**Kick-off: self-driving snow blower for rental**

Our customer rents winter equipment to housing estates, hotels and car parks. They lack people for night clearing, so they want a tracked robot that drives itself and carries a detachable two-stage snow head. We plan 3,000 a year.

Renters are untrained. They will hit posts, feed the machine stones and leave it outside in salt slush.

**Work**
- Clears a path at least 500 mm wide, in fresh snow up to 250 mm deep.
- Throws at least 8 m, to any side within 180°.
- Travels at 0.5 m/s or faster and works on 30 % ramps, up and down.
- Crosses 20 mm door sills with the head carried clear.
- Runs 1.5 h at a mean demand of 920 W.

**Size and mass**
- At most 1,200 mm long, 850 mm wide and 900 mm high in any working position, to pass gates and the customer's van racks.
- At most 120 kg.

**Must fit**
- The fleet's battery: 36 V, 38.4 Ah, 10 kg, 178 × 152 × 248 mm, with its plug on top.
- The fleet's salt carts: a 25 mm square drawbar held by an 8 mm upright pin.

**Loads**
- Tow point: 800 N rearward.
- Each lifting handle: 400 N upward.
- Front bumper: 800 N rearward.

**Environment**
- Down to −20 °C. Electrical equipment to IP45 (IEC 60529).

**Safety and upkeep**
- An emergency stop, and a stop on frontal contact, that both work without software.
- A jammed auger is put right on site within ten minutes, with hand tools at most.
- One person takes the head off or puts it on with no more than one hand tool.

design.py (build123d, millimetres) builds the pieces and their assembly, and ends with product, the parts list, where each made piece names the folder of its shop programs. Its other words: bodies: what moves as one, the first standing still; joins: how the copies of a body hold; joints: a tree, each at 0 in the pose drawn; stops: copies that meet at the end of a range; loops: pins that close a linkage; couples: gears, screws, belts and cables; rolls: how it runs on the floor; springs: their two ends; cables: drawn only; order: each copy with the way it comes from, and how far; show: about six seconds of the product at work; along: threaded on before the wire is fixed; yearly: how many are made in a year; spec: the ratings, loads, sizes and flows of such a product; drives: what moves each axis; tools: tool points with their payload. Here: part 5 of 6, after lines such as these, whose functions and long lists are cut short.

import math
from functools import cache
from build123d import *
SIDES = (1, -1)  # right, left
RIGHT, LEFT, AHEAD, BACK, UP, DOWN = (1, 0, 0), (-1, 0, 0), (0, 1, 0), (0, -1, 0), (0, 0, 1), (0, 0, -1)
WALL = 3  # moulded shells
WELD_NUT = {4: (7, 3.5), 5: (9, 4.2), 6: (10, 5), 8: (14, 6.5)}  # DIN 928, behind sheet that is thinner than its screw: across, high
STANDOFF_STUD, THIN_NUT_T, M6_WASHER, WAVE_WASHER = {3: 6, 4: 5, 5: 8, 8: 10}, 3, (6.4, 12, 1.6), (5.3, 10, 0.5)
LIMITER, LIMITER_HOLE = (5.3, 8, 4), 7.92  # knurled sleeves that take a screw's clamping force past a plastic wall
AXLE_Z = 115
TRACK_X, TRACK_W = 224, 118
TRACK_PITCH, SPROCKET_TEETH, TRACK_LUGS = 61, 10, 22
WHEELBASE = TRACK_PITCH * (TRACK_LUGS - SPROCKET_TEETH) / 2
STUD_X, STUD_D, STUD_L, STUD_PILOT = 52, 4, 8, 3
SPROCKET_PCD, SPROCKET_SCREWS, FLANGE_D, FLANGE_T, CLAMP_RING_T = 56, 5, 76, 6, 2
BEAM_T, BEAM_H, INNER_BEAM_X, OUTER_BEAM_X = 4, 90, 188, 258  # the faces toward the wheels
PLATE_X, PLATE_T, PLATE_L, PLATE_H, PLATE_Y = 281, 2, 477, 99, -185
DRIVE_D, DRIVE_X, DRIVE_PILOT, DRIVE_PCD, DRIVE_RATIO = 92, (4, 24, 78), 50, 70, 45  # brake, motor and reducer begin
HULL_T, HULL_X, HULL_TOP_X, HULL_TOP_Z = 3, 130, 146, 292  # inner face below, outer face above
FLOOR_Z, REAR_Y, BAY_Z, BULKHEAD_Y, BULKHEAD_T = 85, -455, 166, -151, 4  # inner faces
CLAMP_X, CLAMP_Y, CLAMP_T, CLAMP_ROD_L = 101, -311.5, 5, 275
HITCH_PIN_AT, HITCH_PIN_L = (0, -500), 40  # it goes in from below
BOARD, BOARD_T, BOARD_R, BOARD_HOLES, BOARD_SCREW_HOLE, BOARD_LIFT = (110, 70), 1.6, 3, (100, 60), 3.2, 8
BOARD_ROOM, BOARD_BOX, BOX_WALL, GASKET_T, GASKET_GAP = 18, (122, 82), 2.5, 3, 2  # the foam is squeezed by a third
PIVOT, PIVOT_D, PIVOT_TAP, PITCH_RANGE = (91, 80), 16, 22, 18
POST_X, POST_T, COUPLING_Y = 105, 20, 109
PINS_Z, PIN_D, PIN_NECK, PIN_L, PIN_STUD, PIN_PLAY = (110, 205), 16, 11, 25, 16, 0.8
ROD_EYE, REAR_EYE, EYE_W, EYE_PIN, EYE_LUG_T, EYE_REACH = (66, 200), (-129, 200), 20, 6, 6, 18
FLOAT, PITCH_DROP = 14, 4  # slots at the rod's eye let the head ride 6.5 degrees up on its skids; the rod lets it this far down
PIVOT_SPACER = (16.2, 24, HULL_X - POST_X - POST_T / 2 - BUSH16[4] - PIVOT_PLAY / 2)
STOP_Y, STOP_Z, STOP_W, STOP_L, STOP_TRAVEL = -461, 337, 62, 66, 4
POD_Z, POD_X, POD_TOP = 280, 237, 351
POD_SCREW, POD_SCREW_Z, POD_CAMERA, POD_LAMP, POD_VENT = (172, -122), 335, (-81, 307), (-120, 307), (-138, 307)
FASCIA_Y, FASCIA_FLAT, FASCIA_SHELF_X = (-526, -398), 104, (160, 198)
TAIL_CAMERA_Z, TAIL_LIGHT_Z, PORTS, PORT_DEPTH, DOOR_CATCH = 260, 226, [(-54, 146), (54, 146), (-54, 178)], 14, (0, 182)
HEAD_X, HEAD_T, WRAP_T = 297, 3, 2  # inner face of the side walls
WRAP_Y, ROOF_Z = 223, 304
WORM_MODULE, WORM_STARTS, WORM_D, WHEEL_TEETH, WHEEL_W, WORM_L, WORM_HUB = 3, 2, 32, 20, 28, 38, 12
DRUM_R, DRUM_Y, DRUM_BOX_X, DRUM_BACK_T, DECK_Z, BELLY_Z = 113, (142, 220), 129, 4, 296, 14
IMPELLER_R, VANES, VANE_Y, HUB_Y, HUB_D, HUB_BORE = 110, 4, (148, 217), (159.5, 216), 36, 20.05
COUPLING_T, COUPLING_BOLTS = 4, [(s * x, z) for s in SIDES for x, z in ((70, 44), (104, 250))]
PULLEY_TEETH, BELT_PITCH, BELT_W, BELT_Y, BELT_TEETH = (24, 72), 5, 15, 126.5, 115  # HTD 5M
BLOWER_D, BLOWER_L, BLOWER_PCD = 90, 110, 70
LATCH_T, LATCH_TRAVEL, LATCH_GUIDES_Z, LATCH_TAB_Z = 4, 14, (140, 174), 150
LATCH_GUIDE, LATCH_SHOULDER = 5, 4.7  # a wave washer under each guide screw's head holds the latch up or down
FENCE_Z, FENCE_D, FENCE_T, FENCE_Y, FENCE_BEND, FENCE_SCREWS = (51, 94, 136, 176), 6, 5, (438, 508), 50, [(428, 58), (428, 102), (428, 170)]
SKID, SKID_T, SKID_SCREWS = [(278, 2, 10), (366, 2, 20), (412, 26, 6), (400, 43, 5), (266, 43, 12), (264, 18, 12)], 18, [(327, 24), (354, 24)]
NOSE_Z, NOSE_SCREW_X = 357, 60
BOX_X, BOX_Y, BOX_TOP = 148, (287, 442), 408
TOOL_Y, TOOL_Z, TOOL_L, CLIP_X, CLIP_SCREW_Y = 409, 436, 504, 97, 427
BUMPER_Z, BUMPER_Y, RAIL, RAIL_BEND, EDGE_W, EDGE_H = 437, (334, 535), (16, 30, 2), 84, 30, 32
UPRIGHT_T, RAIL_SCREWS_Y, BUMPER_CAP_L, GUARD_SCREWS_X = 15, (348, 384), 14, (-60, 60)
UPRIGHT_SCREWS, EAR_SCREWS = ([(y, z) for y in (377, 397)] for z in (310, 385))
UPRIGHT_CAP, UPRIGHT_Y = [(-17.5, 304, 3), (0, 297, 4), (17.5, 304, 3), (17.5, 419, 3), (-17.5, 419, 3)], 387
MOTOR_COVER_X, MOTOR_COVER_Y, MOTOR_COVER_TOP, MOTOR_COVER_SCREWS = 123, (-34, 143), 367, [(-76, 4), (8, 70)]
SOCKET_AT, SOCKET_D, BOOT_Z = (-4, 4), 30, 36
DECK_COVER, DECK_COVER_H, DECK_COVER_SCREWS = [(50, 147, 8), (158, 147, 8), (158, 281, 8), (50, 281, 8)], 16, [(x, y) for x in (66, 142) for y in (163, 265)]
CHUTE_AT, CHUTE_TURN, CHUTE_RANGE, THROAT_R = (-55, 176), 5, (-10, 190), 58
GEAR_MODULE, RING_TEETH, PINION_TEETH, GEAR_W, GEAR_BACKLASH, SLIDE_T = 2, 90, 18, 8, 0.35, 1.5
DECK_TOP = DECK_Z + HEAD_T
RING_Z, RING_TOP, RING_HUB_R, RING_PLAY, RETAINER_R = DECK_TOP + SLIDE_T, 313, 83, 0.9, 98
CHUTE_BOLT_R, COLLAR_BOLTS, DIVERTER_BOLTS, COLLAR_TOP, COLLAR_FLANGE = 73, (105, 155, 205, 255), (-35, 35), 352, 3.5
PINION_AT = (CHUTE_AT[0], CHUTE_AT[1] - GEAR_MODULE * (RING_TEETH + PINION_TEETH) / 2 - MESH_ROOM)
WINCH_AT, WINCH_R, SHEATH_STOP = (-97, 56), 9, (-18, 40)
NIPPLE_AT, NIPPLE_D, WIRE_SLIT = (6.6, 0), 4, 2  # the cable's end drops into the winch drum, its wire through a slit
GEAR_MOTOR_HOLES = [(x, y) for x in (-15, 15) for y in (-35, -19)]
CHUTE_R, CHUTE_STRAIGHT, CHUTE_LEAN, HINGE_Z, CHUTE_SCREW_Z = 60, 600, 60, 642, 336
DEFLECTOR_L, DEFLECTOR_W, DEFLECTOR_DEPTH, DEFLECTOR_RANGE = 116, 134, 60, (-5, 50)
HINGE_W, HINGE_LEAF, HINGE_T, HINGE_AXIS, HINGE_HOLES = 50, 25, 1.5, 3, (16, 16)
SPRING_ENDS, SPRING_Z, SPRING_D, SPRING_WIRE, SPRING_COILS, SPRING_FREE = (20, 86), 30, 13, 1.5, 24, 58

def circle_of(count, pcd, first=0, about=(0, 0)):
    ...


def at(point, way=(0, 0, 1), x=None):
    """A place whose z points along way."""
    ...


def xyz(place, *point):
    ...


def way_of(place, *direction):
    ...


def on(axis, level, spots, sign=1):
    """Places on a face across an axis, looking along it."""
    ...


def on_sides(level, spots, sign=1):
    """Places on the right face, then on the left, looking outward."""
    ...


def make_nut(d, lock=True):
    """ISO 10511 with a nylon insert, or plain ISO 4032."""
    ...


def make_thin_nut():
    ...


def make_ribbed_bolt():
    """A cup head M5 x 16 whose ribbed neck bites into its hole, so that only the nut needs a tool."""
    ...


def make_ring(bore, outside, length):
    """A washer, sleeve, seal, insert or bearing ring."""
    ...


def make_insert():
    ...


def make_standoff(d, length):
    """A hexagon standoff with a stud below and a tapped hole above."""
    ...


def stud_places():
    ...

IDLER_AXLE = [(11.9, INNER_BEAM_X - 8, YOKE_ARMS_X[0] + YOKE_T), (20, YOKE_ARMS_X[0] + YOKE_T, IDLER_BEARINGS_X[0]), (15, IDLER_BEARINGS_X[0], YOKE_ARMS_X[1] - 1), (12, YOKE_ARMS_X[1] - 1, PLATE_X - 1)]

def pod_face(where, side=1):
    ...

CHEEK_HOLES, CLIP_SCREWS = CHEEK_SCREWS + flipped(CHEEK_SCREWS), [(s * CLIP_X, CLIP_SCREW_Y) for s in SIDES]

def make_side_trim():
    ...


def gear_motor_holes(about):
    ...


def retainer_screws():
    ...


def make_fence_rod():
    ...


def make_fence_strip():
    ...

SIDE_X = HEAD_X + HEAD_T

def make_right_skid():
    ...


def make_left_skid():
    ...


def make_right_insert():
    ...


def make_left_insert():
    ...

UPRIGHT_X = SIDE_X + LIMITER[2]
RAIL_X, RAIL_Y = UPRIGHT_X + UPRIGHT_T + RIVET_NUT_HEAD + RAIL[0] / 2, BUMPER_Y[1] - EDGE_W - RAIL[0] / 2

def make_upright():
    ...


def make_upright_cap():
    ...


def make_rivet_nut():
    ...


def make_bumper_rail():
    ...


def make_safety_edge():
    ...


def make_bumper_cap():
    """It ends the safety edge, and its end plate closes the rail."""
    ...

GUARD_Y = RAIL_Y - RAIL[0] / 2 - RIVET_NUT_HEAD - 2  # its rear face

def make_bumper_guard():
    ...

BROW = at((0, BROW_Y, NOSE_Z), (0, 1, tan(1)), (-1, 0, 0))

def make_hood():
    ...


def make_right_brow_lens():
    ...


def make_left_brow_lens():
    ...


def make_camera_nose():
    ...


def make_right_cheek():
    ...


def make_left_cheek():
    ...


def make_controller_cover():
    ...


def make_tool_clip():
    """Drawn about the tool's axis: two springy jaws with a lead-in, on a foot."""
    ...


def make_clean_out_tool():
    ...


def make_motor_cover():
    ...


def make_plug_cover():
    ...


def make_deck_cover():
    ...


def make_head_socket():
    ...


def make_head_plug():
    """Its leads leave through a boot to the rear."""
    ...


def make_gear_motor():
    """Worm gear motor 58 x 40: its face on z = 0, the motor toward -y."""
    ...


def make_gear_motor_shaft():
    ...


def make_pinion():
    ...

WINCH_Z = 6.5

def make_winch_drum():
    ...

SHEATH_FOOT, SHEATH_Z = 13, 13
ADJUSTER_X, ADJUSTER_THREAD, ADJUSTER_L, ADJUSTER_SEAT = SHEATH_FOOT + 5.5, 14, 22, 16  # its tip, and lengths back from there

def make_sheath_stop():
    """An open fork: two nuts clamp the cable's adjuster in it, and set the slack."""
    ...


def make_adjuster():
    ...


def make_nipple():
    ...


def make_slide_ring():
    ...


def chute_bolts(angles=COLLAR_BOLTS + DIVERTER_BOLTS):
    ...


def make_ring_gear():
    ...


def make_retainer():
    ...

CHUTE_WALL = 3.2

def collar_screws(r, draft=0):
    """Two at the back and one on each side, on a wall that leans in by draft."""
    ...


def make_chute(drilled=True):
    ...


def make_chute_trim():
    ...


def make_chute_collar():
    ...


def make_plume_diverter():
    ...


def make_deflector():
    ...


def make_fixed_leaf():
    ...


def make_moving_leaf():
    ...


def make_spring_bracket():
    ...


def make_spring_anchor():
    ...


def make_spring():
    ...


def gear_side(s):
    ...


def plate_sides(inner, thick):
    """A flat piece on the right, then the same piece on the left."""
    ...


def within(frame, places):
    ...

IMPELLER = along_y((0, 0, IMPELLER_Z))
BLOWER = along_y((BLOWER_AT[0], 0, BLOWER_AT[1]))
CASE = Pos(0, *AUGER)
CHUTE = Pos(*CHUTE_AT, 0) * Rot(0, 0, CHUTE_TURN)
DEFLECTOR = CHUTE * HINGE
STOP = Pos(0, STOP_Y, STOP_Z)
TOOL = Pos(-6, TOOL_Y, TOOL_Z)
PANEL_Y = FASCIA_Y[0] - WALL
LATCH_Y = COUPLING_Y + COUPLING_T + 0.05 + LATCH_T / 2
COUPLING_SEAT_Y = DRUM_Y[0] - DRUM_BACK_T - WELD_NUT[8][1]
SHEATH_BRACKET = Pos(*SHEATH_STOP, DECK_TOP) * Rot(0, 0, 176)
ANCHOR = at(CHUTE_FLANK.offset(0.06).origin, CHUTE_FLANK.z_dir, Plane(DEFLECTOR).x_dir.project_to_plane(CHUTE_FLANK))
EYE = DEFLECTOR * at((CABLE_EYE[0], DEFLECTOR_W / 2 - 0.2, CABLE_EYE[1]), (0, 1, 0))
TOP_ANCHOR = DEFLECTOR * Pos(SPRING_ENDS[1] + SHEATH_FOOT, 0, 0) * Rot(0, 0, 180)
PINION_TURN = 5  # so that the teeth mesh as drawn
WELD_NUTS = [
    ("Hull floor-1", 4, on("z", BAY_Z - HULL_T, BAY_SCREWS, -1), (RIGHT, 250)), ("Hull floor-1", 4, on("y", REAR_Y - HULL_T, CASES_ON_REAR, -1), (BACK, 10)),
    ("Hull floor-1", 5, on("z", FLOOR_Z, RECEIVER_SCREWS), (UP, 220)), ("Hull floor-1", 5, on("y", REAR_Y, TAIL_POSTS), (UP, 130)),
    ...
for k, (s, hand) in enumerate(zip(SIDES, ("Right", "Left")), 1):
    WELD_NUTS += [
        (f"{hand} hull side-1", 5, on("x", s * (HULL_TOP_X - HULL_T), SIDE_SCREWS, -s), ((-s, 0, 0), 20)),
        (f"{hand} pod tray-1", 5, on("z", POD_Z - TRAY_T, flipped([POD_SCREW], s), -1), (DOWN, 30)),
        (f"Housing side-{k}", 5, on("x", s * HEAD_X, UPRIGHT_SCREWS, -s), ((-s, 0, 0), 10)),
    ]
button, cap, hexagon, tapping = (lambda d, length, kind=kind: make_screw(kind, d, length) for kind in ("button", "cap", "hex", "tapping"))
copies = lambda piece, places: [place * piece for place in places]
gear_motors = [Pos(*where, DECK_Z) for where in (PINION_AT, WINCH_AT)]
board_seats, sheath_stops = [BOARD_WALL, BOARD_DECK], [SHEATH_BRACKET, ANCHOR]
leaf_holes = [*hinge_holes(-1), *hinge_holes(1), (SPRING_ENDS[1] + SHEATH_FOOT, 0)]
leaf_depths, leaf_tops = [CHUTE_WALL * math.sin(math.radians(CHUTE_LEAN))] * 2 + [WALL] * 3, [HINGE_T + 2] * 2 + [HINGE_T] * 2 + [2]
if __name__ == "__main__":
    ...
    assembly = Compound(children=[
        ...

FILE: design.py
        *copies(make_fence_rod(), [Pos(0, 0, z) for z in FENCE_Z]),  # Fence rod
        *copies(make_fence_strip(), plate_sides(HEAD_X - FENCE_T, FENCE_T)),  # Fence strip
        *copies(make_side_trim(), plate_sides(SIDE_X, 2)),  # Side trim
        *copies(button(5, 10), on_sides(SIDE_X + 2, FENCE_SCREWS)),  # Fence screw
        make_right_skid(),  # Right skid-1
        make_left_skid(),  # Left skid-1
        *copies(make_ring(*M6_WASHER), on_sides(SIDE_X + 4, SKID_SCREWS)),  # Skid washer
        *copies(cap(6, 16), on_sides(SIDE_X + 4 + M6_WASHER[2], SKID_SCREWS)),  # Skid screw
        *copies(make_nut(6), on_sides(HEAD_X, SKID_SCREWS, -1)),  # Skid nut
        make_right_insert(),  # Right side insert-1
        make_left_insert(),  # Left side insert-1
        make_hood(),  # Hood-1
        make_right_brow_lens(),  # Right brow lens-1
        make_left_brow_lens(),  # Left brow lens-1
        BROW * make_camera_nose(),  # Camera nose-1
        *copies(tapping(4.2, 13), within(BROW, on("z", -WALL, [(s * NOSE_SCREW_X, 0) for s in SIDES], -1))),  # Nose screw
        make_right_cheek(),  # Right cheek-1
        make_left_cheek(),  # Left cheek-1
        *copies(button(4, 10), on("y", WRAP_Y - WRAP_T / 2 - WALL, CHEEK_HOLES, -1)),  # Cheek screw
        *copies(make_upright(), plate_sides(UPRIGHT_X, UPRIGHT_T)),  # Bumper upright
        *copies(make_ring(*LIMITER[:2], UPRIGHT_T + LIMITER[2]), on_sides(SIDE_X, EAR_SCREWS)),  # Upright sleeve
        *copies(button(5, 30), on_sides(UPRIGHT_X + UPRIGHT_T, UPRIGHT_SCREWS + EAR_SCREWS)),  # Upright screw
        *copies(make_nut(5), on_sides(HEAD_X, EAR_SCREWS, -1)),  # Upright nut
        *copies(make_upright_cap(), [at((s * (UPRIGHT_X + UPRIGHT_T), UPRIGHT_Y, 0), (s, 0, 0), (0, s, 0)) for s in SIDES]),  # Upright cap
        Pos(0, 0, BUMPER_Z) * make_bumper_rail(),  # Bumper rail-1
        make_bumper_guard(),  # Bumper guard-1
        *copies(button(5, 12), on("y", GUARD_Y, [(x, BUMPER_Z) for x in GUARD_SCREWS_X], -1)),  # Guard screw
        Pos(0, 0, BUMPER_Z) * make_safety_edge(),  # Safety edge-1
        *copies(make_bumper_cap(), [Pos(0, 0, BUMPER_Z) * Rot(0, turn, 0) for turn in (0, 180)]),  # Bumper cap
        *copies(make_rivet_nut(), [*on_sides(RAIL_X - RAIL[0] / 2, [(y, BUMPER_Z) for y in RAIL_SCREWS_Y], -1), *on("y", RAIL_Y - RAIL[0] / 2, [(x, BUMPER_Z) for x in GUARD_SCREWS_X], -1)]),  # Rivet nut
        *copies(make_ring(5.3, 10, 1), on_sides(UPRIGHT_X, [(y, BUMPER_Z) for y in RAIL_SCREWS_Y], -1)),  # Rail washer
        *copies(button(5, 30), on_sides(UPRIGHT_X - 1, [(y, BUMPER_Z) for y in RAIL_SCREWS_Y], -1)),  # Rail screw
        make_controller_cover(),  # Controller cover-1
        *copies(make_standoff(5, BOX_TOP - WALL - ROOF_Z - WRAP_T / 2), on("z", ROOF_Z + WRAP_T / 2, CLIP_SCREWS)),  # Controller standoff
        *copies(make_tool_clip(), [Pos(s * CLIP_X, TOOL_Y, TOOL_Z) for s in SIDES]),  # Tool clip
        *copies(button(5, 16), on("z", BOX_TOP + 3, CLIP_SCREWS)),  # Clip screw
        TOOL * make_clean_out_tool(),  # Clean-out tool-1
        make_motor_cover(),  # Motor cover-1
        make_plug_cover(),  # Plug cover-1
        make_deck_cover(),  # Deck cover-1
        *copies(button(4, 10), on("z", DECK_TOP + 2.5, DECK_COVER_SCREWS)),  # Deck cover screw
        *copies(make_standoff(5, MOTOR_COVER_TOP - WALL - DECK_TOP), on("z", DECK_TOP, MOTOR_COVER_SCREWS)),  # Motor cover standoff
        *copies(button(5, 12), [Pos(*p, MOTOR_COVER_TOP + lid) for p, lid in zip(MOTOR_COVER_SCREWS, (2, 0))]),  # Motor cover screw
        Pos(*SOCKET_AT, DECK_TOP) * make_head_socket(),  # Head socket-1
        Pos(*SOCKET_AT, DECK_TOP) * make_head_plug(),  # Head plug-1
        gear_motors[0] * make_gear_motor(),  # Chute motor-1
        gear_motors[0] * Rot(0, 0, PINION_TURN) * make_gear_motor_shaft(),  # Chute motor shaft-1
        gear_motors[1] * make_gear_motor(),  # Winch motor-1
        gear_motors[1] * make_gear_motor_shaft(),  # Winch motor shaft-1
        *copies(button(4, 8), on("z", DECK_TOP, gear_motor_holes(PINION_AT) + gear_motor_holes(WINCH_AT))),  # Gear motor screw
        Pos(*PINION_AT, RING_Z) * Rot(0, 0, PINION_TURN) * make_pinion(),  # Chute pinion-1
        Pos(*WINCH_AT, DECK_Z + WINCH_Z) * make_winch_drum(),  # Winch drum-1
        Pos(*WINCH_AT, DECK_Z + WINCH_Z) * Pos(*NIPPLE_AT, 0) * make_nipple(),  # Cable nipple-1
        *copies(make_sheath_stop(), sheath_stops),  # Sheath stop
        *copies(make_adjuster(), [stop * at((ADJUSTER_X, 0, SHEATH_Z), LEFT) for stop in sheath_stops]),  # Cable adjuster
        *copies(make_thin_nut(), [stop * at((x, 0, SHEATH_Z), RIGHT, AHEAD) for stop in sheath_stops for x in (SHEATH_FOOT - 2 - THIN_NUT_T, SHEATH_FOOT)]),  # Adjuster nut
        SHEATH_BRACKET * Pos(0, 0, 2) * button(4, 10),  # Sheath stop screw-1
        Pos(*CHUTE_AT, DECK_TOP) * make_slide_ring(),  # Slide ring-1
        CHUTE * make_ring_gear(),  # Ring gear-1
        *copies(make_insert(), within(CHUTE, on("z", RING_TOP, chute_bolts()))),  # Ring insert
        Pos(*CHUTE_AT, 0) * make_retainer(),  # Ring retainer-1
        *copies(button(5, 12), on("z", DECK_TOP + WALL, retainer_screws())),  # Retainer screw
        CHUTE * make_chute_collar(),  # Chute collar-1
        CHUTE * make_plume_diverter(),  # Plume diverter-1
        *copies(button(5, 10), within(CHUTE, on("z", RING_TOP + COLLAR_FLANGE, chute_bolts()))),  # Chute bolt
        CHUTE * make_chute(),  # Chute-1
        CHUTE * make_chute_trim(),  # Chute trim-1
        *copies(make_ribbed_bolt(), [CHUTE * place * Rot(180, 0, 0) for place in collar_screws(CHUTE_R - CHUTE_WALL - 0.05)]),  # Collar screw
        *copies(make_nut(5), within(CHUTE, collar_screws(CHUTE_R + 3.8, 0.6))),  # Collar nut
        DEFLECTOR * make_deflector(),  # Deflector-1
        DEFLECTOR * make_fixed_leaf(),  # Fixed hinge leaf-1
        DEFLECTOR * make_moving_leaf(),  # Moving hinge leaf-1
        DEFLECTOR * make_spring_bracket(),  # Spring bracket-1

        TOP_ANCHOR * make_spring_anchor(),  # Spring anchor-1
        DEFLECTOR * at((SPRING_ENDS[0], 0, SPRING_Z), (1, 0, 0)) * make_spring(),  # Deflector spring-1
        *copies(button(4, 12), [*[DEFLECTOR * at((*p, -deep), (0, 0, -1)) for p, deep in zip(leaf_holes, leaf_depths)], ANCHOR * at((0, 0, -CHUTE_WALL - 0.08), (0, 0, -1))]),  # Hinge screw
        *copies(make_nut(4), [*[DEFLECTOR * Pos(*p, top) for p, top in zip(leaf_holes, leaf_tops)], ANCHOR * Pos(0, 0, 2)]),  # Hinge nut
        EYE * at((0, 0, -WALL - 0.25), (0, 0, -1)) * button(5, 16),  # Cable eye screw-1
        EYE * make_ring(5.3, 11, 4),  # Cable eye-1
        EYE * Pos(0, 0, 4) * make_nut(5),  # Cable eye nut-1
    ])


# The product

def made(material, finish, *names, **more):
    return {name: {"folder": name.lower().replace(" ", "_").replace("-", "_"), "material": material, "finish": finish, **more} for name in names}


def bought(what, *names, **more):
    return {name: {"bought": what, **more} for name in names}


def thread(male, d, start, end):
    return {"male": male, "d": d, "pitch": {3: 0.5, 4: 0.7, 5: 0.8, 6: 1, 8: 1.25, 10: 1.5, 12: 1.75, 16: 1, 22: 1, 30: 1.5}[d], "from": list(start), "to": list(end)}


def standoff(name, d, length):
    threads = [thread(True, d, (0, 0, 0), (0, 0, -STANDOFF_STUD[d])), thread(False, d, (0, 0, length), (0, 0, length - min(2.4 * d, length - 1)))]
    return bought(f"hexagon standoff M{d} x {length:g}, male-female", name, material="steel", finish="zinc steel", threads=threads)


def unit(what, grams, finish, *names, material="aluminium", **more):
    return bought(what, *names, material=material, finish=finish, grams=grams, **more)


def tapped(d, spots, start, end):
    return [thread(False, d, (*p, start), (*p, end)) for p in spots]


def barrel(d, length):
    return [thread(True, d, (0, 0, 0), (0, 0, -length))]


def n(name, *numbers):
    """Copies by number: n("Pin", 1, 3)."""
    return [f"{name}-{k}" for k in numbers or (1,)]


def span(name, first, last):
    return n(name, *range(first, last + 1))


def one(*names):
    return [f"{name}-1" for name in names]


STEEL, S355, BLACK, GREY, YELLOW = "mild steel S235", "structural steel S355", "#1c1d20 paint", "#34363b plastic", "#f2d416 plastic"
DARK, OPAL = "#1b1c1f plastic", "#f4f4f8 plastic"
DRIVE = "planetary gearbox 45:1, keyed hollow output, lip seal, with brushless motor 36 V 300 W, Hall sensors and spring brake 24 V"
LIFT = "electric linear actuator 24 V, 1500 N, 6 mm/s, stroke 50, end switches and potentiometer, IP66"
BLOWER_UNIT = "brushless motor 36 V 1500 W, 3900 rpm, Hall sensors, IP65"
CHUTE_UNIT = "worm gear motor 24 V 30 rpm, 1.8 N m, 58 x 40, shaft 8 mm with lip seal, encoder, IP67"
WINCH_UNIT = "worm gear motor 24 V 16 rpm, 2 N m, 58 x 40, shaft 8 mm with lip seal, potentiometer and end switches, IP67"
STOP_UNIT = "emergency stop switch 22 mm, push-pull latching, 2 NC in series, 24 V 10 A, booted, IP67"
CONNECTOR = "locking circular connector M30, 2 x 100 A for 10 mm2, 5 signal pins and a coaxial contact, IP67"
BOWDEN = "Bowden cable, 1.5 mm in a 5 mm sheath, made up with eye, barrel nipple and two M6 adjusters"

PIECES = {
    **made(STEEL, BLACK, "Hull floor", "Right hull side", "Left hull side", "Bay floor", "Battery well", "Hitch plate", "Hitch", "Inner beam", "Outer beam", "Frame block",
           "Right pod tray", "Left pod tray", "Handle", "Carrier post", "Carrier bridge", "Eye lug", "Float lug",
           "Housing wrap", "Housing side", "Drum side", "Drum face", "Drum", "Outlet wall", "Rear ramp", "Front ramp", "Drum back", "Belt guard", "Deck", "Belly plate", "Parking runner",
           "Impeller hub", "Impeller disc", "Impeller vane", "Auger tube", "Gear case stay", "Side trim", "Fence strip"),
    **made(S355, BLACK, "Bulkhead", "Right corner bracket", "Left corner bracket", "Fence rod", "Sheath stop", "Spring bracket", "Spring anchor", "Auger spoke", "Right flight", "Left flight"),
    **made(STEEL, "zinc steel", "Sprocket flange", "Clamp ring", "Yoke arm", "Yoke bridge", "Coupling plate", "Battery clamp"),
    **made(S355, "zinc steel", "Sprocket shaft"),
    **made("steel C45", "zinc steel", "Cross shaft", "Auger shaft", "Impeller shaft"),
    **made("steel C45", "zinc steel", "Idler axle", threads=[thread(True, 12, (0, 0, IDLER_AXLE[-1][1] + 3), (0, 0, IDLER_AXLE[-1][2]))]),
    **made("steel C45", "steel", "Worm"),
    **made("wear steel 450 HB", BLACK, "Scraper"),
    **made("cold-heading steel C10C", "zinc steel", "Shear pin"),
    **made("stainless steel 303", "stainless steel", "Coupling pin", threads=[thread(True, 12, (0, 0, -3), (0, 0, -PIN_STUD))]),
    **made("stainless steel 303", "stainless steel", "Link sleeve"),
    **made("stainless steel 304", "stainless steel", "Latch", "Deflector spring", "Paddle pull"),
    **made("aluminium 5052-H32", "#3a3c41 paint", "Side plate", "Pulley cover"),
    **made("aluminium 6061-T6", "#2a2b2f paint", "Bumper upright", "Bumper rail"),
    **made("aluminium 5052-H32", BLACK, "Bumper guard"),
    **made("aluminium 6061-T6", "aluminium", "Bearing housing", "Winch drum"),
    **made("aluminium A380", BLACK, "Right gear case", "Left gear case"),
    **made("phosphor bronze", "phosphor bronze", "Worm wheel", "End bush"),
    **made("brass C360", "brass", "Chute pinion"),
    **made("rubber NR", "black rubber", "Track"),
    **made("foam", "black rubber", "Board gasket"),  # closed-cell EPDM, self-adhesive
    **made("PA6-GF30", DARK, "Sprocket", "Idler", "Right skid", "Left skid", "Ring retainer", "Chute collar", "Plume diverter"),
    **made("acetal (POM)", DARK, "Ring gear"),  # it doesn't swell in melt water
    **made("PET", DARK, "Slide ring"),
    **made("ASA", GREY, "Front shell", "Rear shell", "Battery cover", "Hood", "Right cheek", "Left cheek", "Camera nose"),
    **made("ASA", DARK, "Tail panel", "Port door", "Antenna mast", "Motor cover", "Plug cover", "Deck cover", "Bumper cap", "Board cover", "Chute", "Deflector"),
    **made("ASA", YELLOW, "Right pod", "Left pod", "Tail fascia", "Right side insert", "Left side insert", "Controller cover", "Upright cap", "Chute trim"),
    **made("PA6", YELLOW, "Tool clip"),
    **made("PP", YELLOW, "Clean-out tool"),
    **made("ASA", "#d8232a plastic", "Stop paddle"),
    **made("PC", OPAL, "Right strip lens", "Left strip lens", "Right tail lens", "Left tail lens", "Right brow lens", "Left brow lens"),
    **made("PC", "#e8590f plastic", "Beacon lens"),
    **made("FR4", "green", "Main board", "Head board"),
    # Each screw without a lock nut has a patch of thread locker, and the board screws a sealing ring under the head
    **bought("ISO7380 M3x8", "Board screw", "Paddle screw"), **bought("ISO7380 M4x6", "Bulkhead screw", "Pulley cover screw"), **bought("ISO7380 M4x8", "Gear motor screw"),
    **bought("ISO7380 M4x10", "Plate screw", "Bay screw", "Case screw", "Housing screw", "Cheek screw", "Sheath stop screw", "Deck cover screw"), **bought("ISO7380 M4x12", "Hinge screw"),
    **bought("ISO7380 M5x10", "Fence screw", "Chute bolt", "End bush screw"), **bought("ISO7380 M5x12", "Receiver screw", "Cover screw", "Retainer screw", "Tail screw", "Motor cover screw", "Pulley screw", "Guard screw"),
    **bought("ISO7380 M5x16", "Tray screw", "Clip screw", "Cable eye screw"), **bought("ISO7380 M5x30", "Rail screw", "Upright screw"), **bought("ISO7380 M6x12", "Stay screw"),
    **bought("ISO7380 M6x16", "Scraper screw", "Blower screw"), **bought("ISO7380 M8x16", "Coupling screw"), **bought("ISO7380 M8x20", "Pivot screw"), **bought("ISO7380 M8x30", "Sleeve screw"),
    **bought("ISO4762 M5x12", "Pod screw"), **bought("ISO4762 M5x20", "Gear case screw"), **bought("ISO4762 M6x12", "Sprocket screw"), **bought("ISO4762 M6x16", "Reducer screw", "Skid screw"),
    **bought("ISO4017 M8x60", "Tension screw"), **bought("ISO4017 M10x25", "Beam bolt"), **bought("ISO4032 M3", "Paddle nut"), **bought("ISO7089 M10", "Beam washer"),
    **bought("ISO4026 M5x10", "Pulley set screw"), **bought("TAPPING 3.5x19", "Mast screw"), **bought("TAPPING 4.2x13", "Nose screw"),
    **bought("ISO4032 M8", "Tension lock nut", "Whip nut"), **bought("ISO4035 M6", "Adjuster nut"), **bought("ISO10511 M4", "Hinge nut"), **bought("ISO7040 M5", "Gear case nut", "Collar nut", "Cable eye nut", "Upright nut"),
    **bought("ISO7040 M6", "Scraper nut", "Skid nut", "Clamp nut"), **bought("ISO7040 M12", "Axle nut"), **bought("DIN6799 5", "E-clip"), **bought("INSERT M5x8", "Ring insert"), **bought("MAGNET 8x6", "Door magnet"),
    **bought("ISO7089 M5", "Rail washer"), **bought("ISO7089 M6", "Blower washer", "Skid washer"), **bought("ISO7089 M12", "Axle washer"), **bought("DIN137 M5", "Latch washer"),
    **{f"M{d} weld nut": {"bought": f"square weld nut DIN 928 M{d}", "material": "steel", "finish": BLACK, "threads": tapped(d, [(0, 0)], 0, high)} for d, (_, high) in WELD_NUT.items()},
    **bought("knurled compression limiter 5.3 x 8 x 4", "Limiter", material="brass", finish="brass"),
    **bought("knurled compression limiter 5.3 x 8 x 19", "Upright sleeve", material="stainless steel", finish="stainless steel"),
    **bought("cup head bolt M5 x 16 with ribbed neck", "Collar screw", material="steel", finish="zinc steel", threads=[thread(True, 5, (0, 0, -3), (0, 0, -16))]),
    **bought(f"knurled thumb screw DIN 464 M8 x {HITCH_PIN_L}", "Hitch pin", material="steel", finish="blackened steel", threads=barrel(8, HITCH_PIN_L)),
    **bought(f"threaded rod DIN 976 M6 x {CLAMP_ROD_L}", "Clamp rod", material="steel", finish="zinc steel", threads=[thread(True, 6, (0, 0, CLAMP_ROD_L), (0, 0, 0))]),
    **bought("screw plug M8 with sealing ring", "Fill plug", material="steel", finish="zinc steel", threads=barrel(8, 8)),
    **bought("breather plug M8 with sealing ring", "Vent plug", material="brass", finish="brass", threads=barrel(8, 8)),
    **bought("dowel pin ISO 8734 4 m6 x 10", "Case dowel", material="steel", finish="steel"), **bought("blanking plug for an 11 mm hole", "Handle plug", material="LDPE", finish=DARK),
    **bought("self-adhesive rubber strip 166 x 16 x 3", "Battery pad", material="rubber EPDM", finish="black rubber"),
    **unit("endless aramid cord ply, rubberised, 110 x 1.2 x 1342, 40 kN", 210, "#b89b3c plastic", "Track cord", material="aramid"),
    **bought("blind rivet nut M5, reduced head, sheet 0.5-3, steel", "Rivet nut", material="steel", finish="zinc steel", grams=1.6, threads=tapped(5, [(0, 0)], -6.4, -11.9)),
    **bought("nylon cable bush 24 x 22 x 4", "Cable bush", material="PA6", finish=DARK), **bought("nylon cable bush 14 x 12 x 3", "Small cable bush", material="PA6", finish=DARK),
    **bought("nylon cable bush 18 x 16 x 4", "Loom bush", material="PA6", finish=DARK), **bought("nylon edge bush for a 54 x 37 opening", "Deck bush", material="PA6", finish=DARK),
    **bought("BEARING 6004", "Shaft bearing outer", "Shaft bearing inner"), **bought("BEARING 6202", "Idler bearing outer", "Idler bearing inner"),  # 2RS, sealed on both sides
    **unit("needle thrust bearing AXK 1629 with two washers AS 1629", 12, "steel", "Thrust bearing", material="steel"),
    **standoff("Plate standoff", 4, PLATE_X - OUTER_BEAM_X - BEAM_T), **standoff("Board standoff", 3, BOARD_LIFT), **standoff("Pod standoff", 5, POD_SCREW_Z - POD_Z),
    **standoff("Tail standoff", 5, REAR_Y - HULL_T - FASCIA_Y[0] - WALL), **standoff("Board cover standoff", 3, BOARD_ROOM),
    **standoff("Coupling standoff", 8, COUPLING_SEAT_Y - COUPLING_Y - COUPLING_T), **standoff("Controller standoff", 5, BOX_TOP - WALL - ROOF_Z - WRAP_T / 2),
    **standoff("Motor cover standoff", 5, MOTOR_COVER_TOP - WALL - DECK_TOP),
    **bought("parallel key DIN 6885 A 6 x 6 x 28", "Key", material="steel", finish="steel"), **bought("parallel key DIN 6885 A 6 x 6 x 14", "Pulley key", material="steel", finish="steel"),
    **bought("spring pin ISO 8752 6 x 36", "Hub pin", material="spring steel", finish="steel"), **bought("spring pin ISO 8752 4 x 24", "Worm pin", material="spring steel", finish="steel"),
    **bought("grooved clevis pin 6 x 37, case-hardened and zinc plated", "Clevis pin", material="steel", finish="zinc steel"),
    **bought("spring wire R-clip 1.2 x 23, stainless", "Cotter", material="stainless spring steel 301", finish="stainless steel", flexible=True),
    **bought(f"shoulder screw {LATCH_GUIDE} x {LATCH_SHOULDER}, M4, stainless", "Latch screw", material="stainless steel", finish="stainless steel",
             threads=[thread(True, 4, (0, 0, -LATCH_SHOULDER), (0, 0, -LATCH_SHOULDER - COUPLING_T + 0.2))]),
    **bought("spacer sleeve 15.2 x 20 x 12", "Idler spacer", material="steel", finish="zinc steel"), **bought(f"nylon spacer sleeve 16.2 x 24 x {PIVOT_SPACER[2]:g}", "Pivot spacer", material="PA6", finish=DARK),
    **bought("spacer sleeve 20.2 x 26 x 5.5", "Shaft spacer", material="steel", finish="zinc steel"), **bought("mudguard washer 5.3 x 30 x 1.5", "Pulley washer", material="steel", finish="zinc steel"),
    **bought("flanged sintered bronze bush 16 x 22 x 20", "Flanged bush", material="sintered bronze", finish="phosphor bronze"),
    **bought("flanged sintered bronze bush 20 x 24 x 14", "Wheel bush", material="sintered bronze", finish="phosphor bronze"),
    **bought("rotary shaft seal 20 x 30 x 7, NBR", "Auger seal", material="rubber NBR", finish="black rubber"), **bought("rotary shaft seal 16 x 22 x 4, NBR", "Worm seal", material="rubber NBR", finish="black rubber"),
    **bought("rubber grommet 18 x 24 x 4", "Grommet", material="rubber EPDM", finish="black rubber"), **bought("rubber grommet 18 x 24 x 3", "Tail grommet", material="rubber EPDM", finish="black rubber"),
    **bought("slit membrane cable entry strip 88 x 12, 5 ways, IP65", "Main cable entry", material="rubber EPDM", finish="black rubber"),
    **bought("slit membrane cable entry strip 88 x 12, 3 ways, IP65", "Head cable entry", material="rubber EPDM", finish="black rubber"),
    **unit("screw-in carbide tyre stud 4 x 11", 1.2, "zinc steel", "Stud", material="steel", threads=[{"male": True, "d": STUD_D, "pitch": -1.8, "from": [0, 0, 0], "to": [0, 0, -STUD_L]}]),
    **unit(DRIVE, 550, "blackened steel", "Drive brake"), **unit(DRIVE, 1350, BLACK, "Drive motor"), **unit(DRIVE, 650, "steel", "Drive rotor"),
    **unit(DRIVE, 1500, "aluminium", "Drive reducer", threads=tapped(6, circle_of(4, DRIVE_PCD, 45), HULL_X, HULL_X - 14)), **unit(DRIVE, 480, "steel", "Drive output"),
    **unit(LIFT, 680, "aluminium", "Lift actuator"), **unit(LIFT, 220, "chrome", "Lift rod", material="stainless steel"),
    **unit(BLOWER_UNIT, 2500, BLACK, "Blower motor", threads=tapped(6, circle_of(4, BLOWER_PCD), COUPLING_Y, COUPLING_Y - 12)), **unit(BLOWER_UNIT, 1050, "steel", "Blower rotor", material="steel"),
    **unit(CHUTE_UNIT, 390, "zinc alloy", "Chute motor", threads=tapped(4, GEAR_MOTOR_HOLES, 0, -6)), **unit(CHUTE_UNIT, 19, "steel", "Chute motor shaft", material="steel"),
    **unit(WINCH_UNIT, 390, "zinc alloy", "Winch motor", threads=tapped(4, GEAR_MOTOR_HOLES, 0, -6)), **unit(WINCH_UNIT, 19, "steel", "Winch motor shaft", material="steel"),
    **unit("timing pulley HTD 5M, 72 teeth, 15 mm belt, bore 20 with keyway", 310, "aluminium", "Large pulley"),
    **unit("timing pulley HTD 5M, 24 teeth, 15 mm belt, D bore 14", 45, "aluminium", "Small pulley", threads=[thread(False, 5, (17, 0, BELT_Y), (6, 0, BELT_Y))]),
    **unit(f"timing belt HTD 5M, 15 wide, {BELT_TEETH * BELT_PITCH} long", 35, "black rubber", "Belt", material="rubber CR", flexible=True),
    **unit("sealed lithium-ion battery 36 V 38.4 Ah with thermistor and a 150 A protection board whose enable input switches the output, IP67, 178 x 152 x 248", 10000, BLACK, "Battery", material="steel"),
    **unit("keyed latching battery plug, 2 x 150 A for 16 mm2 and 4 signal pins, IP67", 45, DARK, "Battery plug", material="PA6"),
    **unit("foam-backed silicone heating pad 36 V 60 W with thermostat and thermal fuse", 60, "#b8442a rubber", "Battery heater", material="silicone"),
    **unit("inductive charging receiver with rectifier, 42 V 15 A, IP67", 2200, DARK, "Charging receiver", material="PC"),
    **unit("brushless motor driver 36 V, 15 A, 30 A peak, CAN, brake output, IP67", 260, "aluminium", "Track driver"),
    **unit("brushless motor inverter 36 V, 45 A, 80 A peak, CAN, IP67", 300, "aluminium", "Blower inverter"),
    **unit("vision computer 6 TOPS with RTK receiver, inertial unit and radios, 24 V 15 W, IP67", 330, "aluminium", "Computer"),
    **unit("dc converter 36 V to 24 V, 10 A, IP67", 170, "aluminium", "Converter"), **unit("sealed contactor 150 A with precharge, return bar and outputs fused 80, 30 and 30 A, coil 24 V 2 W", 240, DARK, "Contactor", material="PA6"),
    **unit("sealed fuse box 58 V with return bar: slow main fuse 125 A, branch fuses 20, 20, 20, 10 and 3 A", 150, DARK, "Fuse box", material="PA6"),
    **unit("safety edge monitor for three 8k2 zones, PL d, force-guided relay 2 A and three signal outputs, 24 V 1 W, IP67", 90, DARK, "Edge monitor", material="PA6"),
    **unit("self-adhesive splice block, one lead to five, 24 V 3 A, IP67", 15, DARK, "Lamp splice", material="PA6"),
    **bought("panel nut M30 x 1.5", "Socket nut", material="brass", finish="nickel", threads=tapped(SOCKET_D, [(0, 0)], 0, 2.8)),
    **bought("panel nut M22 x 1", "Panel nut", material="brass", finish="nickel", threads=tapped(22, [(0, 0)], 0, 2.8)),
    **bought("panel nut M16 x 1", "Button nut", material="brass", finish="nickel", threads=tapped(16, [(0, 0)], 0, 2.8)),
    **unit(STOP_UNIT, 30, DARK, "Stop switch", material="PA6", threads=barrel(22, 36)), **unit(STOP_UNIT, 4, "#d8232a plastic", "Stop plunger", material="PA6"),
    **unit("camera module 2 MP with bonded bezel, 5 V 1 W, IP67", 35, DARK, "Side camera"), **unit("stereo camera 2 MP with bonded bezel, 5 V 2 W, IP67", 70, "#101114 plastic", "Stereo camera"),
    **unit("LED lamp 12 mm, 24 V 1 W", 5, OPAL, "Side lamp", material="PC"), **unit("LED work light 24 V 3 W", 20, OPAL, "Work light", material="PC"),
    **unit("self-adhesive LED module 24 V 1 W", 4, OPAL, "Lamp LEDs", "Beacon LEDs", material="FR4"), **unit("self-adhesive LED tape 24 V 0.7 W", 1, OPAL, "Right strip LEDs", "Left strip LEDs", material="silicone"),
    **unit("helical RTK antenna with bulkhead connector", 40, DARK, "RTK antenna", material="ABS"),
    **unit("whip antenna 900 MHz with M8 stud", 35, DARK, "Whip antenna", material="ABS", threads=barrel(8, 12)),
    **unit("capped panel socket 22 mm, 42 V 20 A", 30, "nickel", "Power socket", material="brass", threads=barrel(22, 22)), **unit("latching panel push button 16 mm, 48 V 1 A, IP67", 12, "nickel", "Power button", material="brass", threads=barrel(16, 22)),
    **unit(CONNECTOR + ", socket", 55, DARK, "Head socket", material="PA6", threads=barrel(SOCKET_D, 16)), **unit(CONNECTOR + ", plug", 85, "#1f7fe0 plastic", "Head plug", material="PA6"),
    **unit("self-adhesive rubber safety edge 30 x 32, three contact zones, each ended by an 8k2 resistor", 480, "#2b2c30 rubber", "Safety edge", material="rubber EPDM"),
    **bought("stainless butt hinge 50 x 50", "Fixed hinge leaf", "Moving hinge leaf", material="stainless steel", finish="blackened steel"),
    **bought(BOWDEN + ": eye", "Cable eye", material="steel", finish="zinc steel"),
    **bought(BOWDEN + ": nipple 3.9 x 7.5", "Cable nipple", material="zinc", finish="zinc alloy"),
    **bought(BOWDEN + ": adjuster M6 x 22", "Cable adjuster", material="brass", finish="nickel", threads=[thread(True, 6, (0, 0, 0), (0, 0, ADJUSTER_THREAD))]),
}


HANDS = ((0, "Right", RIGHT), (1, "Left", LEFT))
STUDS = 4 * TRACK_LUGS


def side(name, k, count=1):
    """The copies of one side: 0 is the right, 1 the left."""
    return span(name, k * count + 1, (k + 1) * count)


def pair(name):
    return one(f"Right {name}", f"Left {name}")


def drive_unit(k):
    return n("Drive reducer", k + 1) + n("Drive motor", k + 1) + n("Drive brake", k + 1) + n("Drive rotor", k + 1) + n("Drive output", k + 1)


def bearing(name, k):
    return n(f"{name} bearing outer", k) + n(f"{name} bearing inner", k)


def nut_rows(*sheets):
    """The rows of weld nuts on these sheets, or on all: sheet, copies, and their moves off it."""
    count = dict.fromkeys(WELD_NUT, 0)
    for sheet, d, places, clear in WELD_NUTS:
        count[d] += len(places)
        if sheet in sheets or not sheets:
            yield sheet, span(f"M{d} weld nut", count[d] - len(places) + 1, count[d]), [(way_of(places[0], 0, 0, 1), 8), clear]


BODIES = {"base": one("Hull floor")}
for k, hand, _ in HANDS:
    BODIES[f"{hand.lower()} sprocket"] = [*(f"{name}-{k + 1}" for name in ("Drive output", "Sprocket shaft", "Key", "Sprocket flange", "Sprocket", "Clamp ring")),
                                          *side("Sprocket screw", k, SPROCKET_SCREWS), *side("Shaft bearing inner", k)]
    BODIES[f"{hand.lower()} rotor"] = side("Drive rotor", k)
    BODIES[f"{hand.lower()} idler"] = side("Idler", k) + side("Idler bearing outer", k, 2)
    BODIES[f"{hand.lower()} latch"] = side("Latch", k)
BODIES |= {
    "stop paddle": [*one("Stop plunger", "Stop paddle", "Paddle pull"), *n("Paddle screw", 1, 2), *n("Paddle nut", 1, 2)],
    "port door": one("Port door", "Door magnet"),
    "actuator": one("Lift actuator"),
    "lift rod": one("Lift rod"),
    "head": [*one("Carrier bridge", "Housing wrap", "Drum face", "Drum", "Outlet wall", "Drum back", "Belt guard", "Deck", "Belly plate", "Scraper", "Coupling plate", "Blower motor", "Belt", "Worm seal",
                  "Rear ramp", "Front ramp", "Fill plug", "Vent plug", "Edge monitor", "Socket nut", "Deck cover",
                  "Gear case stay", "Hood", "Camera nose", "Bumper rail", "Bumper guard", "Safety edge", "Controller cover", "Clean-out tool", "Motor cover", "Plug cover",
                  "Head socket", "Head plug", "Chute motor", "Winch motor", "Sheath stop", "Sheath stop screw", "Slide ring", "Ring retainer", "Blower inverter", "Head board", "Pulley cover", "Thrust bearing", "Deck bush", "Cable adjuster"),
             *(copy for name in ("gear case", "skid", "side insert", "brow lens", "cheek") for copy in pair(name)),
             *(copy for count, names in ((2, ("Carrier post", "Cable bush", "Link sleeve", "Sleeve screw", "Housing side", "Drum side", "Wheel bush", "Auger seal", "End bush", "Fence strip", "Side trim", "Nose screw",
                                              "Bumper upright", "Upright cap", "Controller standoff", "Tool clip", "Clip screw", "Motor cover standoff", "Motor cover screw", "Head cable entry", "Adjuster nut",
                                              "Float lug", "Parking runner", "Case dowel", "Stay screw", "Guard screw", "Bumper cap")),
                                         (4, ("Flanged bush", "Coupling pin", "Scraper screw", "Scraper nut", "Coupling standoff", "Coupling screw", "Latch screw", "Fence rod", "Deck cover screw",
                                              "Latch washer", "Skid washer", "Skid screw", "Skid nut", "Cheek screw", "Upright sleeve", "Upright nut", "Rail washer", "Rail screw", "Retainer screw")),
                                         (3, ("Pulley cover screw", "Blower screw", "Blower washer")), (6, ("Gear case screw", "Gear case nut", "End bush screw", "Fence screw", "Rivet nut")),
                                         (8, ("Gear motor screw", "Upright screw"))) for name in names for copy in span(name, 1, count)),
             *n("Clevis pin", 2), *n("E-clip", 2), *n("Bearing housing", 3), *n("Shaft bearing outer", 3), *span("Housing screw", 9, 12), *span("Case screw", 7, 10),
             *span("Board standoff", 5, 8), *span("Board cover standoff", 5, 8), *span("Board screw", 5, 8), *n("Board gasket", 2), *n("Board cover", 2), *n("Stereo camera", 2), *n("Lamp LEDs", 3, 4), *span("Limiter", 9, 12),
             *(copy for _, nuts, _ in nut_rows(*one("Housing wrap", "Deck", "Drum back", "Gear case stay"), *n("Housing side", 1, 2)) for copy in nuts)],
    "blower rotor": one("Blower rotor", "Small pulley", "Pulley set screw"),
    "impeller": [*one("Impeller shaft", "Impeller hub", "Impeller disc", "Hub pin", "Worm", "Worm pin", "Large pulley", "Pulley key", "Pulley washer", "Pulley screw"), *n("Shaft spacer", 1, 2), *span("Impeller vane", 1, VANES), *n("Shaft bearing inner", 3)],
    "auger": [*one("Auger shaft", "Worm wheel"), *n("Key", 3), *span("Auger spoke", 1, 6), *(copy for name in ("Auger tube", "Right flight", "Left flight", "Shear pin", "Cotter") for copy in n(name, 1, 2))],
    "pinion": one("Chute motor shaft", "Chute pinion"),
    "winch": one("Winch motor shaft", "Winch drum", "Cable nipple"),
    "chute": [*one("Ring gear", "Chute collar", "Plume diverter", "Chute", "Chute trim", "Fixed hinge leaf", "Spring bracket", "Deflector spring"), *span("Ring insert", 1, 6), *span("Chute bolt", 1, 6),
              *span("Collar screw", 1, 4), *span("Collar nut", 1, 4), *n("Hinge screw", 1, 2, 6), *n("Hinge nut", 1, 2, 6), *n("Sheath stop", 2), *n("Cable adjuster", 2), *n("Adjuster nut", 3, 4)],
    "deflector": [*one("Deflector", "Moving hinge leaf", "Spring anchor", "Cable eye screw", "Cable eye", "Cable eye nut"), *span("Hinge screw", 3, 5), *span("Hinge nut", 3, 5)],
}


def joined(how, piece, *others):
    return [[piece if "-" in piece[-4:] else piece + "-1", other, how] for other in others]


JOINS = [
    *joined("weld", "Hull floor", *pair("hull side"), *one("Bulkhead", "Battery well", "Hitch plate")), *joined("weld", "Bulkhead", *pair("hull side"), *n("Eye lug", 1, 2)),
    *joined("weld", "Hitch plate", "Hitch-1"), *(join for sheet, nuts, _ in nut_rows() for join in joined("weld", sheet, *nuts)),
    *joined("glue", "Battery well", "Battery heater-1", *n("Battery pad", 1, 2)), *joined("glue", "Battery clamp", "Battery pad-3"),
    *joined("press", "Battery", "Battery plug-1"), *joined("press", "Head socket", "Head plug-1"),  # both plugs push on and latch
    *joined("press", "Front shell", *span("Limiter", 1, 4)), *joined("press", "Rear shell", *span("Limiter", 5, 8)), *joined("press", "Hood", *span("Limiter", 9, 12)),
    *joined("glue", "Bulkhead", "Board gasket-1", "Lamp splice-1", *n("Loom bush", 1, 2)), *joined("glue", "Deck", "Board gasket-2", "Deck bush-1"), *joined("glue", "Hull floor", "Small cable bush-2"),
    *joined("weld", "Carrier bridge", *n("Carrier post", 1, 2), *n("Float lug", 1, 2)),
    *joined("glue", "Front shell", *pair("strip lens"), *one("Beacon lens", "Beacon LEDs")), *joined("glue", "Tail fascia", *pair("tail lens")),
    *joined("glue", "Stop plunger", "Stop paddle-1"),
    *joined("glue", "Tail panel", *one("Stereo camera", "Work light")), *joined("glue", "Port door", "Door magnet-1"),
    *joined("glue", "Right hull side", "Small cable bush-1"), *joined("glue", "Coupling plate", "Cable bush-1"), *joined("glue", "Drum back", "Cable bush-2"),
    *joined("weld", "Housing wrap", *n("Housing side", 1, 2), *n("Drum side", 1, 2), "Drum face-1"), *joined("weld", "Drum", *one("Drum face", "Drum back", "Deck", "Outlet wall", "Rear ramp", "Front ramp")),
    *joined("weld", "Deck", *n("Drum side", 1, 2), *one("Drum face", "Drum back", "Outlet wall")), *joined("weld", "Belly plate", *n("Drum side", 1, 2), *n("Housing side", 1, 2), *n("Parking runner", 1, 2)),
    *joined("weld", "Drum back", *n("Drum side", 1, 2), *one("Belt guard", "Rear ramp")), *joined("weld", "Drum face", "Front ramp-1"),
    # Seats of ball bearings, bushes and seals in metal are drawn size on size; they are made to k6 on shafts and K7 in bores
    *joined("press", "Bearing housing-3", "Shaft bearing outer-3"), *joined("press", "Impeller shaft", "Shaft bearing inner-3"), *joined("press", "Right gear case", *n("Case dowel", 1, 2)),
    *joined("weld", "Impeller hub", *span("Impeller vane", 1, VANES)), *joined("weld", "Impeller disc", *span("Impeller vane", 1, VANES)),
    *joined("press", "Impeller hub", "Hub pin-1"), *joined("press", "Worm", "Worm pin-1"),  # spring pins, drawn as they sit
    *joined("glue", "Hood", *pair("brow lens")), *joined("glue", "Camera nose", "Stereo camera-2"),
    *joined("crimp", "Bumper rail", *span("Rivet nut", 1, 6)), *joined("glue", "Bumper rail", "Safety edge-1", *n("Bumper cap", 1, 2)), *joined("snap", "Clean-out tool", *n("Tool clip", 1, 2)),
    *joined("glue", "Chute motor shaft", "Chute pinion-1"), *joined("glue", "Winch motor shaft", "Winch drum-1"), *joined("glue", "Chute", "Chute trim-1"), *joined("press", "Chute", *span("Collar screw", 1, 4)),
    *joined("press", "Ring gear", *span("Ring insert", 1, 6)),  # knurled, and set hot
]
for k, hand, _ in HANDS:
    mine = lambda name: f"{name}-{k + 1}"
    JOINS += [
        *joined("weld", mine("Inner beam"), f"{hand} hull side-1", *side("Frame block", k, 2)), *joined("weld", mine("Sprocket shaft"), mine("Sprocket flange")),
        *joined("weld", mine("Yoke bridge"), *side("Yoke arm", k, 2)), *joined("press", mine("Idler"), *side("Idler bearing outer", k, 2)),
        *joined("press", mine("Sprocket shaft"), mine("Shaft bearing inner")), *joined("press", mine("Bearing housing"), mine("Shaft bearing outer")), *joined("overmould", mine("Track"), mine("Track cord")),
        *joined("press", mine("Handle"), *side("Handle plug", k, 2)), *joined("press", mine("Bumper upright"), *side("Upright sleeve", k, 2)),
        *joined("press", mine("Carrier post"), mine("Flanged bush")), *joined("snap", mine("Clevis pin"), mine("E-clip")),
        *joined("glue", f"{hand} strip lens", f"{hand} strip LEDs-1"), *joined("glue", f"{hand} tail lens", mine("Lamp LEDs")), *joined("glue", f"{hand} brow lens", f"Lamp LEDs-{k + 3}"),
        *joined("weld", mine("Handle"), f"{hand} pod tray-1", f"{hand} corner bracket-1"), *joined("glue", f"{hand} pod", mine("Side camera"), mine("Side lamp")),
        *joined("glue", mine("Antenna mast"), mine("RTK antenna")),  # it screws onto a connector that is bonded into the mast
        *joined("press", f"{hand} gear case", mine("Wheel bush"), mine("Auger seal")),
        *(join for spoke in side("Auger spoke", k, 3) for join in joined("weld", spoke, mine("Auger tube"), *n(f"{hand} flight", 1, 2))), *joined("snap", mine("Shear pin"), mine("Cotter")),
        *joined("weld", mine("Fence strip"), *span("Fence rod", 1, len(FENCE_Z))), *joined("glue", mine("Housing side"), f"{hand} side insert-1"),
        *joined("glue", mine("Bumper upright"), mine("Upright cap")),  # foam tape: the cap comes off to reach the screws
    ]


def hinge(name, on, moves, where, axis, **more):
    return {"name": name, "type": "hinge", "on": on, "moves": moves, "at": list(where), "axis": list(axis), **more}


def slide(name, on, moves, where, axis, start, end, **more):
    return {**hinge(name, on, moves, where, axis, **more), "type": "slide", "range": [start, end]}


def lift_length(pitch):
    arm = Vector(*ROD_EYE) - Vector(*PIVOT)
    return (Vector(*PIVOT) + arm.rotate(Axis.Z, pitch) - Vector(*REAR_EYE)).length


JOINTS = [
    hinge("pitch", "base", "head", (0, *PIVOT), RIGHT, range=[-PITCH_DROP, PITCH_RANGE]),
    hinge("actuator swing", "base", "actuator", (0, *REAR_EYE), RIGHT),
    slide("stroke", "actuator", "lift rod", (0, *ROD_EYE), AHEAD, round(lift_length(PITCH_RANGE) - lift_length(0) - 0.1, 1), round(lift_length(-PITCH_DROP) - lift_length(0) + 0.1, 1)),
    hinge("impeller", "head", "impeller", xyz(IMPELLER), AHEAD),
    hinge("blower rotor", "head", "blower rotor", xyz(BLOWER), AHEAD),
    hinge("auger", "head", "auger", xyz(CASE), LEFT),
    hinge("chute", "head", "chute", (*CHUTE_AT, RING_Z), UP, range=[limit - CHUTE_TURN for limit in CHUTE_RANGE]),
    hinge("pinion", "head", "pinion", (*PINION_AT, RING_Z), UP),
    hinge("deflector", "chute", "deflector", xyz(DEFLECTOR, 0, 0, HINGE_AXIS), way_of(DEFLECTOR, 0, 1, 0), range=list(DEFLECTOR_RANGE)),
    hinge("winch", "head", "winch", (*WINCH_AT, DECK_Z), UP),
    slide("stop paddle", "base", "stop paddle", xyz(STOP), DOWN, 0, STOP_TRAVEL, holds_by=one("Stop plunger", "Stop switch")),
    slide("port door", "base", "port door", (0, PANEL_Y, DOOR_CATCH[1]), BACK, 0, 30, loose=True),
]
COUPLES = [
    {"follows": "blower rotor", "drive": "impeller", "between": one("Small pulley", "Large pulley"), "belt": "Belt-1"},
    {"follows": "auger", "drive": "impeller", "ratio": WORM_STARTS / WHEEL_TEETH, "between": one("Worm wheel", "Worm")},
    {"follows": "pinion", "drive": "chute", "ratio": -RING_TEETH / PINION_TEETH, "between": one("Chute pinion", "Ring gear")},
    {"follows": "winch", "drive": "deflector", "ratio": -5.4, "cable": True},  # the mean over the range; the spring opens the deflector
]
# The lift's screw and the worms of the chute and the winch have no brake: they lock themselves
DRIVES = [
    {"joint": "pitch", "by": one("Lift actuator", "Lift rod"), "rated": 160, "peak": 180, "speed": 3, "brake": True},
    {"joint": "impeller", "by": one("Blower motor", "Blower rotor"), "rated": 10.5, "peak": 19, "speed": 7800},
    {"joint": "chute", "by": one("Chute motor", "Chute motor shaft"), "rated": 8, "peak": 16, "speed": 36, "brake": True},
    {"joint": "deflector", "by": one("Winch motor", "Winch motor shaft"), "rated": 7, "peak": 11, "speed": 17, "brake": True},
]
STOPS = [{"joint": "stop paddle", "at": STOP_TRAVEL, "between": one("Stop plunger", "Stop switch")}]
for k, hand, (s, _, _) in HANDS:
    name, axle = hand.lower(), (s * TRACK_X, 0, AXLE_Z)
    JOINTS += [
        hinge(f"{name} track", "base", f"{name} sprocket", axle, LEFT), hinge(f"{name} rotor", "base", f"{name} rotor", axle, LEFT),
        hinge(f"{name} idler", "base", f"{name} idler", (s * TRACK_X, -WHEELBASE, AXLE_Z), LEFT),
        slide(f"{name} latch", "head", f"{name} latch", (s * POST_X, LATCH_Y, LATCH_TAB_Z), UP, 0, LATCH_TRAVEL, holds_by=[f"Latch washer-{2 * k + 1}", f"Latch-{k + 1}"]),
    ]
    COUPLES += [
        {"follows": f"{name} rotor", "drive": f"{name} track", "ratio": DRIVE_RATIO, "between": side("Drive rotor", k) + side("Drive output", k), "unit": True},
        {"follows": f"{name} idler", "drive": f"{name} track", "between": side("Idler", k) + side("Sprocket", k), "belt": f"Track-{k + 1}"},
    ]
    DRIVES.append({"joint": f"{name} track", "by": side("Drive motor", k) + side("Drive rotor", k), "rated": 40, "peak": 90, "speed": 384, "brake": True})
    STOPS += [{"joint": f"{name} latch", "at": end, "between": [f"Latch-{k + 1}", f"Latch screw-{2 * k + 1}"]} for end in (0, LATCH_TRAVEL)]


def put(copies, *moves, **more):
    """A step of the assembly; moves are (way, travel), from the piece's place outward."""
    step = {"put": [copies] if isinstance(copies, str) else copies, **more}
    if len(moves) == 1:
        return {**step, "from": list(moves[0][0]), "travel": moves[0][1]}
    return {**step, "path": [[v * travel for v in way] for way, travel in moves]} if moves else step


def group(name, *steps):
    return {"group": name, "steps": list(steps)}


def with_nuts(sheet):
    return group(f"{sheet} with nuts", put(sheet), *(put(nuts, *moves) for _, nuts, moves in nut_rows(sheet)))


def nutted(sheet, *moves):
    return put(f"@{sheet} with nuts", *moves)


def limiters(first, count):
    return [put(span("Limiter", first + k * count, first + (k + 1) * count - 1), (out, 20)) for k, _, out in HANDS]


def board_steps(k, board, entry, out, *clear):
    """Gasket, standoffs, board, cover and cable entries of the base (0) or the head (1)."""
    parts = [side("Board gasket", k), side("Board standoff", k, 4), board, side("Board cover standoff", k, 4), side("Board cover", k), side("Board screw", k, 4), n(entry, 1, 2)]
    return [put(copies, out, *clear) for copies in parts]


def each_side(name, count, travel, sign=1):
    return [put(side(name, k, count), ([sign * v for v in out], travel)) for k, _, out in HANDS]

def running_gear(k, hand, out):
    """The groups of one side, and the steps that mount them."""
    mine, inward = lambda name: f"{name}-{k + 1}", [-v for v in out]
    groups = [
        group(f"{hand} housing", put(mine("Bearing housing")), put(bearing("Shaft", k + 1), (inward, 20))),
        group(f"{hand} shaft", put(mine("Sprocket shaft")), put(mine("Sprocket flange"), (out, 70))),
        group(f"{hand} yoke", put(mine("Yoke bridge")), put(side("Yoke arm", k, 2), (BACK, 20))),
        group(f"{hand} tensioner", put(mine("Tension screw")), put(mine("Tension lock nut"), (AHEAD, 50))),
        group(f"{hand} wheel", put(mine("Idler")), put(bearing("Idler", 2 * k + 1), (inward, 20)), put(f"Idler spacer-{2 * k + 1}", (out, 30)), put(bearing("Idler", 2 * k + 2), (out, 20))),
        group(f"{hand} track", put(mine("Track cord")), put(mine("Track"), in_place="poured")),
        group(f"{hand} idler", put(mine("Idler axle")), put(f"@{hand} wheel", (out, 90)), put(f"Idler spacer-{2 * k + 2}", (out, 50)), put(f"@{hand} yoke", (AHEAD, 140))),
    ]
    studs = [put(n("Stud", k * STUDS + j + 1, k * STUDS + j + 2), (way_of(gear_side(out[0]) * place, 0, 0, 1), 20)) for j, place in enumerate(stud_places()) if j % 2 == 0]
    return groups, [
        put(mine("Key"), (out, 110)), put(f"@{hand} shaft", (out, 170)),
        put(mine("Sprocket"), (out, 90)), put(mine("Clamp ring"), (out, 70)), put(side("Sprocket screw", k, SPROCKET_SCREWS), (out, 70)),
        put(f"@{hand} tensioner", (BACK, 60), (out, 70)), put(f"@{hand} idler", (out, 110)),
        put(f"@{hand} track", in_place="wound"),  # endless: it is rolled onto the wheels while the idler stands forward
        *studs, put(mine("Outer beam"), (out, 40)), put(f"@{hand} housing", (out, 30)), put(side("Housing screw", k, 4), (out, 30)),
        put(side("Beam washer", k, 2), (out, 50)), put(side("Beam bolt", k, 2), (out, 50)),
        put(mine("Axle washer"), (out, 30)), put(mine("Axle nut"), (out, 30)), put(side("Plate standoff", k, 4), (out, 30)), put(mine("Side plate"), (out, 20)), put(side("Plate screw", k, 4), (out, 20)),
    ]


def side_frame(k, hand, out):
    mine = lambda name: f"{name}-{k + 1}"
    groups = [
        group(f"{hand} frame", nutted(f"{hand} pod tray-1"), put(mine("Handle"), (UP, 60)), put(f"{hand} corner bracket-1", ([-v for v in out], 70))),
        group(f"{hand} pod", put(f"{hand} pod-1"), put([mine("Side camera"), mine("Side lamp")], (way_of(pod_face(POD_CAMERA, out[0]), 0, 0, 1), 40)),
              put(mine("Antenna mast"), (UP, 20)), put(side("Mast screw", k, 3), (UP, 120)), put(mine("RTK antenna"), (UP, 20))),
        group(f"{hand} strip", put(f"{hand} strip lens-1"), put(f"{hand} strip LEDs-1", (DOWN, 20))),
        group(f"{hand} tail lamp", put(f"{hand} tail lens-1"), put(mine("Lamp LEDs"), (AHEAD, 70))),
    ]
    return groups, [put(f"@{hand} frame", (out, 140)), put(side("Tray screw", k, 2), (out, 150)), put(side("Tray screw", k + 2, 2), (out, 150)), put(side("Handle plug", k, 2), (out, 70)),
                    put(mine("Pod standoff"), (UP, 140)), put(f"@{hand} pod", (UP, 140)), put(mine("Pod screw"), (UP, 200))]


def auger(k, hand, out):
    return group(f"{hand} auger", put(f"Auger tube-{k + 1}"), put(f"Auger spoke-{3 * k + 1}", ([-v for v in out], 30)), put(f"{hand} flight-1", (out, 250)), put(f"{hand} flight-2", (BACK, 220)),
                 put(f"Auger spoke-{3 * k + 2}", (out, 130)), put(f"Auger spoke-{3 * k + 3}", (out, 30)))
